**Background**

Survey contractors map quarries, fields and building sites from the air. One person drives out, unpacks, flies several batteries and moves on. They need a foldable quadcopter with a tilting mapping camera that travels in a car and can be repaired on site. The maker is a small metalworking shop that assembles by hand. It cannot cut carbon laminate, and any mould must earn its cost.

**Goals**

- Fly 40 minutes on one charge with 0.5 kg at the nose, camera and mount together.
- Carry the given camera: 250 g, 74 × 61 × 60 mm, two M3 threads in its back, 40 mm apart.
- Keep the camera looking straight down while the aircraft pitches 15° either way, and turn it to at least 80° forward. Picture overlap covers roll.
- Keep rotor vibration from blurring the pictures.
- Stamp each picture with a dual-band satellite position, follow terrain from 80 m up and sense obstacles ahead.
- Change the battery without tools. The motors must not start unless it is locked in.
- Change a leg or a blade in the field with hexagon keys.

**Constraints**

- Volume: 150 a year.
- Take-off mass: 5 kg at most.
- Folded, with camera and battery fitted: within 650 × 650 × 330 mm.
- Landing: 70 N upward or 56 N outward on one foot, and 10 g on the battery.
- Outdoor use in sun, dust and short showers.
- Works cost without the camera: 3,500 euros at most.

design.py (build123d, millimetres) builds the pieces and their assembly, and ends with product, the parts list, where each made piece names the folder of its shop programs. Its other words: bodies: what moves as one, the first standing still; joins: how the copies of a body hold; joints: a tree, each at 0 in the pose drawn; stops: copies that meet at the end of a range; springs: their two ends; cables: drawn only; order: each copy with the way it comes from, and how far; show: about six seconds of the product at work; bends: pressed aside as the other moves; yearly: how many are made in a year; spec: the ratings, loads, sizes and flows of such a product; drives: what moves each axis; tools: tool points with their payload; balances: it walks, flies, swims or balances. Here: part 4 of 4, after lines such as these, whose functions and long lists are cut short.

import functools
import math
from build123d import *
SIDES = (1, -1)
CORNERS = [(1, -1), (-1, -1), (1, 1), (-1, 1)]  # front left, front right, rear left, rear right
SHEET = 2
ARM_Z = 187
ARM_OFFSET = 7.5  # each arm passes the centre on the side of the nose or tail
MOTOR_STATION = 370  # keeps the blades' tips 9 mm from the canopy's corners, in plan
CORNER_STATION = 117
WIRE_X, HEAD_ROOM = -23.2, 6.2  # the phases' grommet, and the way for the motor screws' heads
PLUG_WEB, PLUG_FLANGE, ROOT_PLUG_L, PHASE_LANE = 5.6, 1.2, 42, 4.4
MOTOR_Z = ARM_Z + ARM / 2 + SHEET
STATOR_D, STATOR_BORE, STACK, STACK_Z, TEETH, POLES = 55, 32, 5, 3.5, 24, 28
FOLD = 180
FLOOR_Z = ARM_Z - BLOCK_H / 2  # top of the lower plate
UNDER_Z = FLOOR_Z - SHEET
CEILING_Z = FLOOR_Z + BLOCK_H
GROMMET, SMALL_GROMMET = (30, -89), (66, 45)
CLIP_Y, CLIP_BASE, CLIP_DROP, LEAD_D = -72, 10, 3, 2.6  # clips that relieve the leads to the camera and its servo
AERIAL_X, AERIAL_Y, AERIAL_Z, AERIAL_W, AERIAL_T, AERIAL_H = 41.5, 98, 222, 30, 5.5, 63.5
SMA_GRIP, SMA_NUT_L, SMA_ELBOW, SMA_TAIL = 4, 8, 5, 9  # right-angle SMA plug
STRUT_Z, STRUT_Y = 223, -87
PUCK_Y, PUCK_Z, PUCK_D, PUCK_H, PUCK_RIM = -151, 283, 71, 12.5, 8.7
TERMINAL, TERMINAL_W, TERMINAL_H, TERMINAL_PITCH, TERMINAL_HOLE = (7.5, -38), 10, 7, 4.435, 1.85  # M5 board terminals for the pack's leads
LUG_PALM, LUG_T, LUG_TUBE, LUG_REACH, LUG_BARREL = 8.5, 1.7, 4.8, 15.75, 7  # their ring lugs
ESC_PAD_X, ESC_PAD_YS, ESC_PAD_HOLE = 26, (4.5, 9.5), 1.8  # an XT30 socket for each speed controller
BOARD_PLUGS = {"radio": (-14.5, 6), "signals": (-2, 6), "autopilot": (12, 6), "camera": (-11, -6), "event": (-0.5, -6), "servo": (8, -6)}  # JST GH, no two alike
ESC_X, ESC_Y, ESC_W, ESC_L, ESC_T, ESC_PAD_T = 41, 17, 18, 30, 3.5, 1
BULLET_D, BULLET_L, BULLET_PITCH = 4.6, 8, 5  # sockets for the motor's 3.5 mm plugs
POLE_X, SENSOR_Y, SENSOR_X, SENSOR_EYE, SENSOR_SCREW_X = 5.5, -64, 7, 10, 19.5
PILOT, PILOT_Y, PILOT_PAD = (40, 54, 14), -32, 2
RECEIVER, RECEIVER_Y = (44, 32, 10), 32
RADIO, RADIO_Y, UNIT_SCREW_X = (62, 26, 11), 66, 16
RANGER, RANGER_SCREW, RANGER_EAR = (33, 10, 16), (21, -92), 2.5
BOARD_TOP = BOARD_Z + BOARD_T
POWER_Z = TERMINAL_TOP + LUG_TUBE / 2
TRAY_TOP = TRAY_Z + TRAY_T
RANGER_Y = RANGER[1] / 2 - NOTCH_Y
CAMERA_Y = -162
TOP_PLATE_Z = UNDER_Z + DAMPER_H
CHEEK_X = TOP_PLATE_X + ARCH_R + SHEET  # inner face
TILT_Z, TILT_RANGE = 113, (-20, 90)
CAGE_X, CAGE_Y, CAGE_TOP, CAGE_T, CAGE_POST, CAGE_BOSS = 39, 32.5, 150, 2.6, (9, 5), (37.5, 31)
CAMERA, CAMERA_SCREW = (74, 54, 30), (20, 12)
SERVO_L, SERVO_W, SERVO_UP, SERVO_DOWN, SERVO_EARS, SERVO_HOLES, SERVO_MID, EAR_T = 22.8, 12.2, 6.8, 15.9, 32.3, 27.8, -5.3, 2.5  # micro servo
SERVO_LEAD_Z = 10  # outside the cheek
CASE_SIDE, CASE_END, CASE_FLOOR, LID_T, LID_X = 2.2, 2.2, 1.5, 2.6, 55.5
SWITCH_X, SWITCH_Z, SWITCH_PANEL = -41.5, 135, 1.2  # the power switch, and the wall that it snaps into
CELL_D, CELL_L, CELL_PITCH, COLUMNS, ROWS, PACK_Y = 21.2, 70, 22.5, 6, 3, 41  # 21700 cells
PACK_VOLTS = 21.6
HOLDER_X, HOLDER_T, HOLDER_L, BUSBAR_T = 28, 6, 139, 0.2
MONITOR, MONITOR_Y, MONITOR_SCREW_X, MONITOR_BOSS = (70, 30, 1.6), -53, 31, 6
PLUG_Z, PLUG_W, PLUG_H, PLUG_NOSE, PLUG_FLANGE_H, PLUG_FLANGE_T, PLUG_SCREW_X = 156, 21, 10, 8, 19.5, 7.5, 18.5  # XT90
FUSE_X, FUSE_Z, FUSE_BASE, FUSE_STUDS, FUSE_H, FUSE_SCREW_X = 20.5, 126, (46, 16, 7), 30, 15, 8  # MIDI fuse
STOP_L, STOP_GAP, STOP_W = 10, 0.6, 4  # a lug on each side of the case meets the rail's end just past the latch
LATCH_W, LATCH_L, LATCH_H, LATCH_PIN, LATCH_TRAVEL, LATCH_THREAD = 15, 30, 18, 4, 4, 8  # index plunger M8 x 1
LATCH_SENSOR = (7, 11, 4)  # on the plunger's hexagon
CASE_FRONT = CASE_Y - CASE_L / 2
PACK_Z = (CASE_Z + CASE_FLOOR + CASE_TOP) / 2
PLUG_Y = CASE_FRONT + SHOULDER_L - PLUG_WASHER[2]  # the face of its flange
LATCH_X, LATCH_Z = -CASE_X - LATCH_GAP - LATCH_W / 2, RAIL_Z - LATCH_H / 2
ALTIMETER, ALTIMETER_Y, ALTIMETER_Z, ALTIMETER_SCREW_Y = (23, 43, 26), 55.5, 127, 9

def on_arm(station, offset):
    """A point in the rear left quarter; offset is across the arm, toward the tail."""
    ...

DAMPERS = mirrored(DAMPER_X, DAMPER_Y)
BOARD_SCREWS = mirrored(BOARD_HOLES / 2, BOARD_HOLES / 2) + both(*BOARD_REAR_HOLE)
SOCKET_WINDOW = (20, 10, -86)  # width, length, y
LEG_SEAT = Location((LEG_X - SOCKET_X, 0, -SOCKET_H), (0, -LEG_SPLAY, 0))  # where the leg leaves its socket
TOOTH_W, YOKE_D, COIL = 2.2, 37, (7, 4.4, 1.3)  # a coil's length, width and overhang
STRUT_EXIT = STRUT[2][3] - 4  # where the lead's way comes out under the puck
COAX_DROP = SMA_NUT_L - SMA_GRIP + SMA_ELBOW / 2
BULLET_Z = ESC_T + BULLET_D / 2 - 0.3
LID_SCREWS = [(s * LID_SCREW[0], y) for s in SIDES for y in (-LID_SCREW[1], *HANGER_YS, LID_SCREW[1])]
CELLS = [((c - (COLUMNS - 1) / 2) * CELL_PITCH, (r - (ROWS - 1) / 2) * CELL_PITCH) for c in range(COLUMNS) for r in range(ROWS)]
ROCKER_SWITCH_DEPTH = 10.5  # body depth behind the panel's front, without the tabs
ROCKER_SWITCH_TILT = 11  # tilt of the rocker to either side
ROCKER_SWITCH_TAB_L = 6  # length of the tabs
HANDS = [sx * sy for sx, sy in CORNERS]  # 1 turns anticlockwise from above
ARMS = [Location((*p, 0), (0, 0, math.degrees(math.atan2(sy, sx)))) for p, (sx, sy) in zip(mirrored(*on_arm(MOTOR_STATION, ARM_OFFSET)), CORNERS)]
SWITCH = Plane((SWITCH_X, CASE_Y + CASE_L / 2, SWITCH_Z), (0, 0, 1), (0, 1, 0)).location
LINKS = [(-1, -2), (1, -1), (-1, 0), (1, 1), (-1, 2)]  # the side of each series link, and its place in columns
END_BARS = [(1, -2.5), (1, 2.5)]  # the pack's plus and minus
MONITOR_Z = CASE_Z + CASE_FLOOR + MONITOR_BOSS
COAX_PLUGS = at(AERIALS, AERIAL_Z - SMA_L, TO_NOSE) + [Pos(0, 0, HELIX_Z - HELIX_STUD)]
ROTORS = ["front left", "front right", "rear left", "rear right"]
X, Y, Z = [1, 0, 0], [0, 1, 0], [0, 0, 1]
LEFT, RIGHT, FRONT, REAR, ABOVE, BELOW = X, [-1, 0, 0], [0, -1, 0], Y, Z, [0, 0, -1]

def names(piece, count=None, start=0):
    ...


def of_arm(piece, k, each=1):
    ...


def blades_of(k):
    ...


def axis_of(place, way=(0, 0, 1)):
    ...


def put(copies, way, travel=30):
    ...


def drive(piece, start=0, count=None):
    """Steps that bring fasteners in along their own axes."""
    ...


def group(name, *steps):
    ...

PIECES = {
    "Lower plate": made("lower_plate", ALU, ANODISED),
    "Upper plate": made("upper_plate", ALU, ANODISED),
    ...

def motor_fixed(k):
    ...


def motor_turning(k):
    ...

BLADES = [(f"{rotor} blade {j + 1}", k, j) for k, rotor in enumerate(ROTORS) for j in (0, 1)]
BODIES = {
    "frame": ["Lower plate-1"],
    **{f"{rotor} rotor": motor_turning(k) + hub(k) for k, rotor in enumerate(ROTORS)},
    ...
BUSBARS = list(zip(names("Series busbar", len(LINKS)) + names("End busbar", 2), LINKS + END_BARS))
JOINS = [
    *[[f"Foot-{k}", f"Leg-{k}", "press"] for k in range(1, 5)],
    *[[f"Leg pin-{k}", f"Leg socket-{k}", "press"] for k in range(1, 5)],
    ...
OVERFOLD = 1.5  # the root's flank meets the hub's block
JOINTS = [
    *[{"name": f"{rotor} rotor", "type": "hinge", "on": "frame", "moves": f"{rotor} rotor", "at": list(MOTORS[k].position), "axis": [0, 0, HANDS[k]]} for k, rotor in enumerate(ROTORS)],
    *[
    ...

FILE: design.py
def arm_steps(k):
    n, out = k + 1, axis_of(ARMS[k], X)
    down_the_leg = axis_of(ARMS[k] * LEG_SEAT, BELOW)
    return [
        group(
            f"arm {n}",
            {"put": [f"Arm-{n}"]},
            put(f"Leg socket-{n}", BELOW),
            put(f"Leg pin-{n}", axis_of(ARMS[k], FRONT), 20),
            put(f"Tip plug-{n}", out, 40),
            put(f"Arm grommet-{n}", ABOVE),  # round the motor's leads, once their plugs have gone down the tube one by one
            group(f"motor {n}", {"put": motor_fixed(k) + motor_turning(k)}, put(f"Motor mount-{n}", BELOW), *drive("Side motor screw", 2 * k, 2)),
            put(f"@motor {n}", ABOVE),
            put(of_arm("Tube motor screw", k, 2), BELOW),
            put(f"Root plug-{n}", [-v for v in out], 50),
            put(f"Leg-{n}", down_the_leg),
            *drive("Leg screw", k, 1),
            put(f"Foot-{n}", down_the_leg),
        ),
        put(f"@arm {n}", out, 60),
    ]


def propeller_steps(k):
    n = k + 1
    return [
        group(
            f"propeller {n}",
            {"put": [f"Lower hub plate-{n}"]},
            put(of_arm("Pivot bush", k, 2), ABOVE),
            put(of_arm("Friction ring", k, 2), ABOVE),
            put(of_arm("Shim", k, 2), ABOVE),
            *[put(copy, ABOVE) for copy in sorted(blades_of(k), reverse=HANDS[k] < 0)],
            put(of_arm("Thrust washer", k, 2), ABOVE),
            put(f"Upper hub plate-{n}", ABOVE),
            *drive("Pivot screw", 2 * k, 2),
        ),
        put(f"@propeller {n}", ABOVE),
        *drive("Hub screw", 2 * k, 2),
    ]


def inserts(piece, *which):
    return [step for k in which for step in drive(piece, k, 1)]


ORDER = [
    {"put": ["Lower plate-1"]},
    *drive("Lower nut"),
    *drive("Upper nut"),
    put(names("Root block", 4) + names("Side post", 4), ABOVE),
    *drive("Lower frame screw"),
    put(names("Thermal pad", 4) + names("Board spacer", len(BOARD_SCREWS)) + ["Current sensor-1"], ABOVE),
    group("board", {"put": ["Power board-1"]}, put(names("Power terminal", 2), ABOVE)),
    put("@board", ABOVE),
    put(names("Speed controller", 4), ABOVE),
    *drive("Board screw"),
    *drive("Current sensor screw"),
    group("carrier", {"put": ["Nose carrier-1"]}, put("Carrier lip-1", ABOVE)),
    put("@carrier", BELOW),
    put("Battery socket-1", BELOW),
    *drive("Socket screw"),
    put(names("Ring lug", 2), ABOVE),
    *drive("Terminal screw"),
    *[step for k in range(4) for step in arm_steps(k)],  # the phases are plugged in while the frame is open
    group("upper deck", {"put": ["Upper plate-1"]}, *drive("Range sensor nut"), put(names("Cable clip", 2), BELOW)),
    put("@upper deck", ABOVE),
    *drive("Root bolt"),
    *drive("Upper frame screw"),
    put(names("Standoff", 4), ABOVE),
    group("left wall", {"put": ["Side wall-1"]}, *inserts("Skirt insert", 0, 2)),
    put("@left wall", LEFT),
    group("right wall", {"put": ["Side wall-2"]}, *inserts("Skirt insert", 1, 3)),
    put("@right wall", RIGHT),
    *drive("Wall screw"),
    group("nose", {"put": ["End panel-1"]}, *drive("Skirt insert", 4, 2), *drive("Panel insert", 0, 2)),
    put("@nose", FRONT),
    group("tail", {"put": ["End panel-2"]}, *drive("Skirt insert", 6, 2), *drive("Panel insert", 2, 2)),
    put("@tail", REAR),
    *drive("Tail screw"),
    *drive("Nose screw"),
    put(names("Damper", 4), ABOVE),
    put(names("Rail", 2), BELOW),
    *drive("Rail end screw"),
    *drive("Rail middle screw"),
    put("Latch block-1", BELOW),
    *drive("Latch screw"),
    group("altimeter", {"put": ["Altimeter bracket-1"]}, *drive("Ear nut"), put("Altimeter-1", LEFT), *drive("Altimeter screw"), *drive("Ear screw")),
    put("@altimeter", LEFT),
    *drive("Bracket screw"),
    put("Range sensor-1", ABOVE),
    *drive("Range sensor screw"),
    group("avionics", {"put": ["Tray-1"]}, put(["Survey receiver-1", "Radio-1", "Autopilot pad-1"], ABOVE), *drive("Unit screw"), put("Autopilot-1", ABOVE)),
    put("@avionics", ABOVE),
    *drive("Tray screw"),
    group(
        "canopy",
        {"put": ["Canopy-1"]},
        put(names("Antenna seal", 2), ABOVE),
        put(names("Radio antenna", 2), ABOVE),
        put(names("Antenna nut", 2), BELOW),
        put(names("Coax plug", 2), BELOW),
        group(
            "helix",
            {"put": ["Pedestal-1"]},
            *drive("Pedestal insert"),
            put("Antenna seal-3", ABOVE),
            put("Helix antenna-1", ABOVE),
            put("Antenna nut-3", BELOW),
            put("Coax plug-3", BELOW),
            put("Pedestal gasket-1", BELOW),
        ),
        put("@helix", ABOVE),
        *drive("Pedestal screw"),
        group("puck", {"put": ["Puck strut-1"]}, *drive("Strut insert"), put("GPS puck-1", ABOVE), *drive("Puck screw"), put("Strut gasket-1", BELOW)),
        put("@puck", ABOVE),
        *drive("Strut screw"),
    ),
    put("@canopy", ABOVE, 50),
    *drive("Canopy screw"),
    group("damper plate", {"put": ["Damper plate-1"]}, *drive("Lug nut")),
    put("@damper plate", ABOVE),
    group(
        "left cheek",
        {"put": ["Arch-1"]},
        *inserts("Cheek nut", 0, 2),
        put("Servo cheek-1", LEFT),
        *inserts("Cheek screw", 0, 2),
        put(["Servo case-1", "Servo output-1"], RIGHT),
        put("Servo cover-1", ABOVE, 16),
        *drive("Servo screw"),
        put("Trunnion-1", RIGHT),
        *drive("Horn screw"),
    ),
    {"put": ["@left cheek"], "path": [[0, 0, 3], [15, 0, 0], [0, -90, 0]]},
    group(
        "right cheek",
        {"put": ["Arch-2"]},
        *inserts("Cheek nut", 1, 3),
        put("Idle cheek-1", RIGHT),
        *inserts("Cheek screw", 1, 3),
    ),
    {"put": ["@right cheek"], "path": [[0, 0, 3], [-15, 0, 0], [0, -90, 0]]},
    *drive("Lug screw"),
    group(
        "camera",
        {"put": ["Camera cage-1"]},
        *drive("Cage insert"),
        put("Camera-1", BELOW, 50),
        *drive("Camera screw"),
        group("deck", {"put": ["Camera deck-1"]}, *drive("Deck nut")),
        put("@deck", BELOW, 40),
        *drive("Cage screw"),
        group("idler", {"put": ["Trunnion-2"]}, put("Tilt bush-1", RIGHT), put("Tilt axle-1", RIGHT), put("Axle clip-1", ABOVE, 10)),
        put("@idler", RIGHT),
        *inserts("Trunnion screw", 1, 3),
    ),
    {"put": ["@camera"], "path": [[0, 0, 1], [0, -90, 0]]},
    *inserts("Trunnion screw", 0, 2),
    *drive("Axle screw"),
    put(names("Grommet", 2), BELOW, 10),
    group(
        "battery",
        {"put": ["Battery case-1"]},
        *drive("Lid insert"),
        *drive("Monitor insert"),
        put("Battery monitor-1", ABOVE, 80),
        *drive("Monitor screw"),
        put("Plug pad-1", REAR, 14),
        put("Battery plug-1", REAR, 18),
        put(names("Plug washer", 2), FRONT),
        put(names("Plug screw", 2), FRONT),
        put(["Switch housing-1", "Switch rocker-1"], REAR),
        put(names("Bumper", 2), FRONT, 10),
        put("Fuse-1", REAR, 14),
        *drive("Fuse screw"),
        group(
            "cells",
            {"put": ["Cell holder-1"]},
            put(names("Cell", len(CELLS)), RIGHT),
            put("Cell holder-2", RIGHT),
            *[put([bar for bar, (side, _) in BUSBARS if side == s], [s, 0, 0]) for s in SIDES],
        ),
        put("@cells", ABOVE, 90),
        put("Battery lid-1", ABOVE),
        put(names("Lid sleeve", len(LID_SCREWS)), ABOVE),
        *drive("Lid screw"),
    ),
    put("@battery", REAR, 200),
    put(["Latch body-1", "Latch pin-1"], RIGHT),
    put(names("Small grommet", 2), BELOW, 8),
    *[step for k in range(4) for step in propeller_steps(k)],
]


def wire(d, colour, corners, body="frame", bodies=None):
    """A cable along straight runs, with a bend of a little over three diameters at each corner; bodies names the corners that ride on another body."""
    points, radius = [Vector(*p) for p in corners], 3.08 * d
    ways = [(b - a).normalized() for a, b in zip(points, points[1:])]
    stations = [(0, points[0], ways[0])]
    for k, (before, after) in enumerate(zip(ways, ways[1:]), 1):
        reach = max(radius * math.tan(math.radians(before.get_angle(after)) / 2), d)
        stations += [(k, points[k] - before * reach, before), (k, points[k] + after * reach, after)]
    stations.append((len(ways), points[-1], ways[-1]))
    apart = [s for s, following in zip(stations, stations[1:]) if (s[1] - following[1]).length > 1.5 or s is stations[0]] + stations[-1:]
    apart = [s for n, s in enumerate(apart) if n != 1 or (s[1] - apart[0][1]).length > 1.5]
    return {"d": d, "finish": f"{colour} rubber", "through": [[(bodies or {}).get(k, body), [round(v, 2) for v in p], [round(v, 3) for v in way]] for k, p, way in apart]}


ESC_TOP = FLOOR_Z + ESC_PAD_T + ESC_T
PILOT_Z, UNIT_Z = TRAY_TOP + PILOT_PAD + PILOT[2] / 2, TRAY_TOP + RECEIVER[2] / 2
CLIP_Z, LEAD_Z, SUPPLY_Z = CEILING_Z - CLIP_DROP, 194, 209
PILOT_X, PILOT_FRONT, PILOT_REAR = PILOT[0] / 2, PILOT_Y - PILOT[1] / 2, PILOT_Y + PILOT[1] / 2
PHASES = [(-1, 1, -2.8, (0.9, 1.5, -4.5), "black"), (0, -1, 0.4, (-1.7, 0, -1.9), "red"), (1, -1, -2.8, (0.9, -1.5, -4.5), "blue")]  # socket; side of the root plug; height there; in the grommet, and height before it


def drive_wires(sx, sy):
    def here(*points):
        return [(sx * x, sy * y, z) for x, y, z in points]

    wires, mouth, level = [], ESC_Y + ESC_L / 2, FLOOR_Z + ESC_PAD_T + BULLET_Z
    for socket, side, rise, (along, spread, dip), colour in PHASES:
        x, z, lane = ESC_X + socket * BULLET_PITCH, ARM_Z + rise, ARM_OFFSET + side * PHASE_LANE
        motor = on_arm(MOTOR_STATION + WIRE_X + along, ARM_OFFSET + spread)
        wires.append(wire(2.8, colour, here(
            (x, mouth - 2, level), (x, mouth + 3, level), (x, x + lane * math.sqrt(2), z), (*on_arm(CORNER_STATION + 20, lane), z),
            (*on_arm(MOTOR_STATION - 70, ARM_OFFSET + spread), ARM_Z + dip), (*motor, ARM_Z + dip), (*motor, MOTOR_Z + STACK_Z - COIL[2]),
        )))
    for y, colour in zip(ESC_PAD_YS, ("red", "black")):
        wires.append(wire(2.8, colour, here((ESC_PAD_X, y, BOARD_TOP), (ESC_PAD_X, y, SUPPLY_Z), (ESC_X + 3, y, SUPPLY_Z), (ESC_X + 3, y, ESC_TOP))))
    x, y = sx * (ESC_X + 7), sy * (ESC_Y - 5)
    over = [(x, y, PILOT_Z), (sx * PILOT_X, y, PILOT_Z)] if sy < 0 else [(x, y, PILOT_Z + 3), (x, -22, PILOT_Z + 3), (sx * PILOT_X, -22, PILOT_Z)]
    return wires + [wire(1.4, "white", [(x, y, ESC_TOP), *over])]


def pack_wires():
    bar, top, back = CELL_L / 2 + BUSBAR_T, MONITOR_Z + MONITOR[2], PLUG_Y + PLUG_FLANGE_T
    plus, minus = (PACK_Y + k * CELL_PITCH for _, k in END_BARS)
    taps, studs, tabs = MONITOR_Y - 8, CASE_FRONT + CASE_END + FUSE_H, SWITCH.position.Y - ROCKER_SWITCH_DEPTH - ROCKER_SWITCH_TAB_L
    wires = [
        wire(4.5, "red", [(bar + 2.3, plus, FUSE_Z), (FUSE_X + FUSE_STUDS / 2, studs, FUSE_Z)], "battery"),
        wire(4.5, "red", [(FUSE_X - FUSE_STUDS / 2, studs, FUSE_Z), (POLE_X, -42, FUSE_Z), (POLE_X, -42, PLUG_Z), (POLE_X, back, PLUG_Z)], "battery"),
        wire(4.5, "black", [(bar + 2.3, minus, 119), (43, minus - 30, 119), (43, -54, 119), (13, -54, 119), (13, -54, top)], "battery"),
        wire(4.5, "black", [(-14, -54, top), (-14, -54, 114), (-POLE_X, -46, 136), (-POLE_X, -46, PLUG_Z), (-POLE_X, back, PLUG_Z)], "battery"),
        wire(1, "yellow", [(-0.5, taps, top + 6), (-0.5, taps, PACK_Z), (-0.5, plus - CELL_D / 2, PACK_Z)], "battery"),  # thermistor
        wire(1.4, "green", [(-22, -65, top), (-22, -65, 138), (0, -55, 142), (0, -55, PLUG_Z), (0, back, PLUG_Z)], "battery"),  # CAN
        *[wire(1, "blue", [(x, -57, top), (x, -57, z), (SWITCH_X, -40, z), (SWITCH_X, tabs, z)], "battery") for x, z in ((-26, SWITCH_Z), (-23.5, SWITCH_Z + 5))],  # power switch
    ]
    # With the minus lead, the board sees all seven nodes: the five links, and the plus that also feeds it
    for n, (s, y) in enumerate([*[(s, PACK_Y + (k + 0.5) * CELL_PITCH) for s, k in LINKS], (END_BARS[0][0], plus)]):
        x, z = s * (7 - n), 108 + 1.5 * n
        wires.append(wire(1, "red" if y == plus else "white", [(x, taps, top + 6), (x, taps, z), (s * 42, taps, z), (s * 42, y, z), (s * bar, y, z)], "battery"))
    return wires


def from_board(plug, z=LEAD_Z):
    """The first two corners of a lead that rises from one of the power board's plugs."""
    return [(*BOARD_PLUGS[plug], BOARD_TOP), (*BOARD_PLUGS[plug], z)]


def up_the_side(s, y):
    """Through the small grommet and the hand window to a socket in the autopilot's side."""
    return [(s * x, y, z) for x, y, z in ((*SMALL_GROMMET, 195), (52, 42, 195), (52, 42, 212), (52, y, 212), (PILOT_X, y, PILOT_Z))]


CAMERA_SOCKET_Z, COAX_Z = CAGE_TOP - CAGE_T - 7, [plug.position.Z - COAX_DROP for plug in COAX_PLUGS]
LATCH_SENSOR_X = LATCH_X - LATCH_W / 2 - 2.5

# Rails and what hangs on them:
# - Pack, 6S3P, 21.6 V (25.2 V full), 15 Ah, 75 A: cells, 80 A fuse in the plus and 120 A protection board in the minus, XT90 plug and socket,
#   two 12 AWG leads with ring lugs, Hall sensor, power board. It gives 20 A in a hover and 66 A at most.
#   The autopilot cuts a climb back to 40 A, the XT90's continuous rating.
#   The rocker on the pack's tail works the protection board's switch: the pack slides in and out dead, and the rocker cuts the drives.
#   In flight the board opens only for a short circuit; it tells the autopilot of low or hot cells over CAN, through the XT90's signal pins.
#   The autopilot arms only while the plunger's sensor finds the pin home. The radio's stop command stops the four controllers, and so does a lost DShot signal.
# - Each motor (8.5 A and 11 N of thrust at 3,000 rpm in a hover, 19 A and 24 N at 4,500 rpm): its 45 A controller, set to draw 16 A at most, fed by two
#   16 AWG leads with an XT30 plug; three 16 AWG phases inside the arm, whose bullet plugs go into the controller; a DShot pair from the autopilot.
#   The controller senses back EMF and brakes, so there is no encoder and no brake.
# - Three converters on the power board, each behind a 2 A fuse of its own:
#   5 V, 2 A, for flight: the autopilot, and through its current-limited ports the puck (CAN), survey receiver, range sensor, altimeter,
#   current sensor and latch sensor, 1.1 A together.
#   5 V, 2 A, for the tilt servo (0.8 A); it is also the autopilot's second supply, which a diode parts from the first.
#   12 V, 2 A, for the radio and the camera, 0.7 A together.
# - Signals that cross the power board: trigger from the autopilot to the camera; the camera's shutter pulse to the autopilot and to the
#   survey receiver's event input; video from the camera to the radio; PWM from the autopilot to the servo.
# The four leads from the canopy lie in loops, so that it lifts 60 mm to unplug them.
CABLES = [
    *pack_wires(),
    *[
        wire(4.5, colour, [(s * POLE_X, SOCKET_WINDOW[2], FLOOR_Z), (s * POLE_X, SOCKET_WINDOW[2], POWER_Z), (s * TERMINAL[0], TERMINAL[1] - LUG_REACH, POWER_Z)])
        for s, colour in zip(SIDES, ("red", "black"))
    ],
    wire(1.4, "green", [(0, y, z) for y, z in ((SOCKET_WINDOW[2], FLOOR_Z), (SOCKET_WINDOW[2], LEAD_Z), (-72, LEAD_Z), (-72, PILOT_Z), (PILOT_FRONT, PILOT_Z))]),  # the pack's CAN
    *[cable for corner in CORNERS for cable in drive_wires(*corner)],
    wire(2.4, "black", [*from_board("autopilot", PILOT_Z), (BOARD_PLUGS["autopilot"][0], PILOT_REAR, PILOT_Z)]),  # autopilot's supply, and the pack's voltage
    wire(LEAD_D, "black", [*from_board("signals", PILOT_Z), (BOARD_PLUGS["signals"][0], PILOT_REAR, PILOT_Z)]),  # trigger, shutter pulse, PWM and the autopilot's second supply
    wire(1.4, "yellow", [*from_board("event", 190), (3, 10, 190), (3, 10, UNIT_Z), (3, RECEIVER_Y - RECEIVER[1] / 2, UNIT_Z)]),  # shutter pulse to the survey receiver
    wire(2, "red", [*from_board("radio"), (-6, 25, LEAD_Z), (-6, 55, LEAD_Z), (-6, 70, 203.5), (-6, 92, 203.5), (-18, 92, UNIT_Z), (-18, RADIO_Y + RADIO[1] / 2, UNIT_Z)]),  # radio's supply and video
    wire(LEAD_D, "black", [  # camera: supply, trigger, shutter pulse and video
        *from_board("camera"), (-11, -24, LEAD_Z), (-GROMMET[0], -56, CLIP_Z), (-GROMMET[0], GROMMET[1], CLIP_Z),
        (-GROMMET[0], GROMMET[1], 126), (-58, -118, 123), (-58, CAMERA_Y - 2, 123), (-58, CAMERA_Y - 2, CAMERA_SOCKET_Z), (-CAMERA[0] / 2, CAMERA_Y - 2, CAMERA_SOCKET_Z),
    ], bodies={7: "cradle", 8: "camera", 9: "camera"}),
    wire(LEAD_D, "black", [  # tilt servo
        *from_board("servo"), (8, -24, LEAD_Z), (GROMMET[0], -56, CLIP_Z), (*GROMMET, CLIP_Z),
        (*GROMMET, 135), (CHEEK_X + SHEET + SERVO_LEAD_Z, -128, TILT_Z), (CHEEK_X + SHEET + SERVO_LEAD_Z, CAMERA_Y + SERVO_MID + SERVO_L / 2, TILT_Z),
    ], bodies={6: "cradle", 7: "cradle"}),
    wire(LEAD_D, "black", [(0, STRUT_Y + STRUT_EXIT, PUCK_Z), (0, -82.5, 213), (-54, -74, 213), (-54, -52, PILOT_Z), (-PILOT_X, -52, PILOT_Z)]),  # puck
    wire(1.6, "black", [(-12, RANGER_Y + RANGER[1] / 2, 208), (-12, -77, 208), (-12, -66, PILOT_Z), (-12, PILOT_FRONT, PILOT_Z)]),  # range sensor
    wire(1.4, "white", [(18, SENSOR_Y, FLOOR_Z + 8), (18, SENSOR_Y, 190), (18, -68, 204), (12, -68, PILOT_Z), (12, PILOT_FRONT, PILOT_Z)]),  # current sensor
    wire(LEAD_D, "black", [(*SMALL_GROMMET, ALTIMETER_Z + ALTIMETER[2] - 1.5), *up_the_side(1, -32)]),  # altimeter
    wire(1.6, "black", [(LATCH_SENSOR_X, 4 + LATCH_SENSOR[1], LATCH_Z), (LATCH_SENSOR_X, 25, LATCH_Z), (-SMALL_GROMMET[0], SMALL_GROMMET[1], LATCH_Z), *up_the_side(-1, -42)]),  # latch sensor
    wire(1.8, "brown", [(SMA_TAIL, 0, COAX_Z[2]), (38, 0, COAX_Z[2]), (38, RECEIVER_Y + 10, UNIT_Z), (RECEIVER[0] / 2, RECEIVER_Y + 10, UNIT_Z)]),  # helix coax
    *[  # radio coax
        wire(1.8, "brown", [(s * x, y, z) for x, y, z in (
            (AERIAL_X, AERIAL_Y - SMA_TAIL, COAX_Z[0]), (AERIAL_X, 82, COAX_Z[0]), (60, 68, 210), (60, 48, 210), (42, 48, 210), (42, RADIO_Y - 5, UNIT_Z), (RADIO[0] / 2, RADIO_Y - 5, UNIT_Z),
        )])
        for s in SIDES
    ],
    wire(LEAD_D, "black", [(-12, RECEIVER_Y - RECEIVER[1] / 2, UNIT_Z), (-12, 10, UNIT_Z), (-12, 1, PILOT_Z), (-12, PILOT_REAR, PILOT_Z)]),  # receiver's supply and data
    wire(1.6, "black", [(-27, RADIO_Y - RADIO[1] / 2, UNIT_Z), (-27, 20, UNIT_Z), (-29, PILOT_Y, PILOT_Z - 3), (-PILOT_X, PILOT_Y, PILOT_Z)]),  # radio's data
]

SPIN = 720

product = {
    "name": "Survey quadcopter with folding blades",
    "yearly": 150,
    "balances": True,
    "pieces": PIECES,
    "bodies": BODIES,
    "joins": JOINS,
    "joints": JOINTS,
    "stops": [
        *[{"joint": name, "at": end, "between": [blades_of(k)[j], f"Upper hub plate-{k + 1}"]} for name, k, j in BLADES for end in (-OVERFOLD, FOLD + OVERFOLD)],
        {"joint": "battery", "at": -STOP_GAP, "between": ["Battery case-1", "Rail-1"]},
    ],
    "bends": [[f"Bumper-{k}", f"Rail-{k}"] for k in (1, 2)],
    "springs": [{"copy": damper, "from": ["frame", [x, y + CAMERA_Y, UNDER_Z]], "to": ["cradle", [x, y + CAMERA_Y, TOP_PLATE_Z]]} for damper, (x, y) in zip(names("Damper", 4), DAMPERS)],
    "drives": [
        *[{"joint": f"{rotor} rotor", "by": [f"Motor stator-{k + 1}", f"Motor magnets-{k + 1}"], "rated": 0.35, "peak": 0.6, "speed": 4500 * 6} for k, rotor in enumerate(ROTORS)],
        {"joint": "camera tilt", "by": ["Servo case-1", "Servo output-1"], "rated": 0.06, "peak": 0.18, "speed": 300},
    ],
    "tools": [{"on": "Nose carrier-1", "at": [0, CAMERA_Y, UNDER_Z], "payload_kg": 0.5}],
    "cables": CABLES,
    "order": ORDER,
    "show": [
        {"move": {name: FOLD / 2 for name, _, _ in BLADES}, "seconds": 1.2},
        {"move": {"power switch": 2 * ROCKER_SWITCH_TILT}, "seconds": 0.3},
        {"move": {**{f"{rotor} rotor": SPIN for rotor in ROTORS}, "camera tilt": 80}, "seconds": 2, "steady": True},
        {"move": {**{f"{rotor} rotor": 3 * SPIN for rotor in ROTORS}, "camera tilt": 0}, "seconds": 2.5, "steady": True},
    ],
    "spec": {
        "grams": 3900,
        "volts": PACK_VOLTS, "watts": 440, "run_hours": 0.67,
        "loads": [  # full thrust of one rotor; a landing on one foot, upright and with drift; the pack in a landing at 10 g
            {"on": "Motor mount-1", "newtons": 28, "way": ABOVE},
            {"on": "Foot-1", "newtons": 70, "way": ABOVE},
            {"on": "Foot-1", "newtons": 56, "way": axis_of(ARMS[0], X)},
            {"on": "Battery case-1", "newtons": 150, "way": BELOW},
            {"on": "Nose carrier-1", "newtons": 15, "way": BELOW, "at": [0, CAMERA_Y, UNDER_Z]},
        ],
    },
}
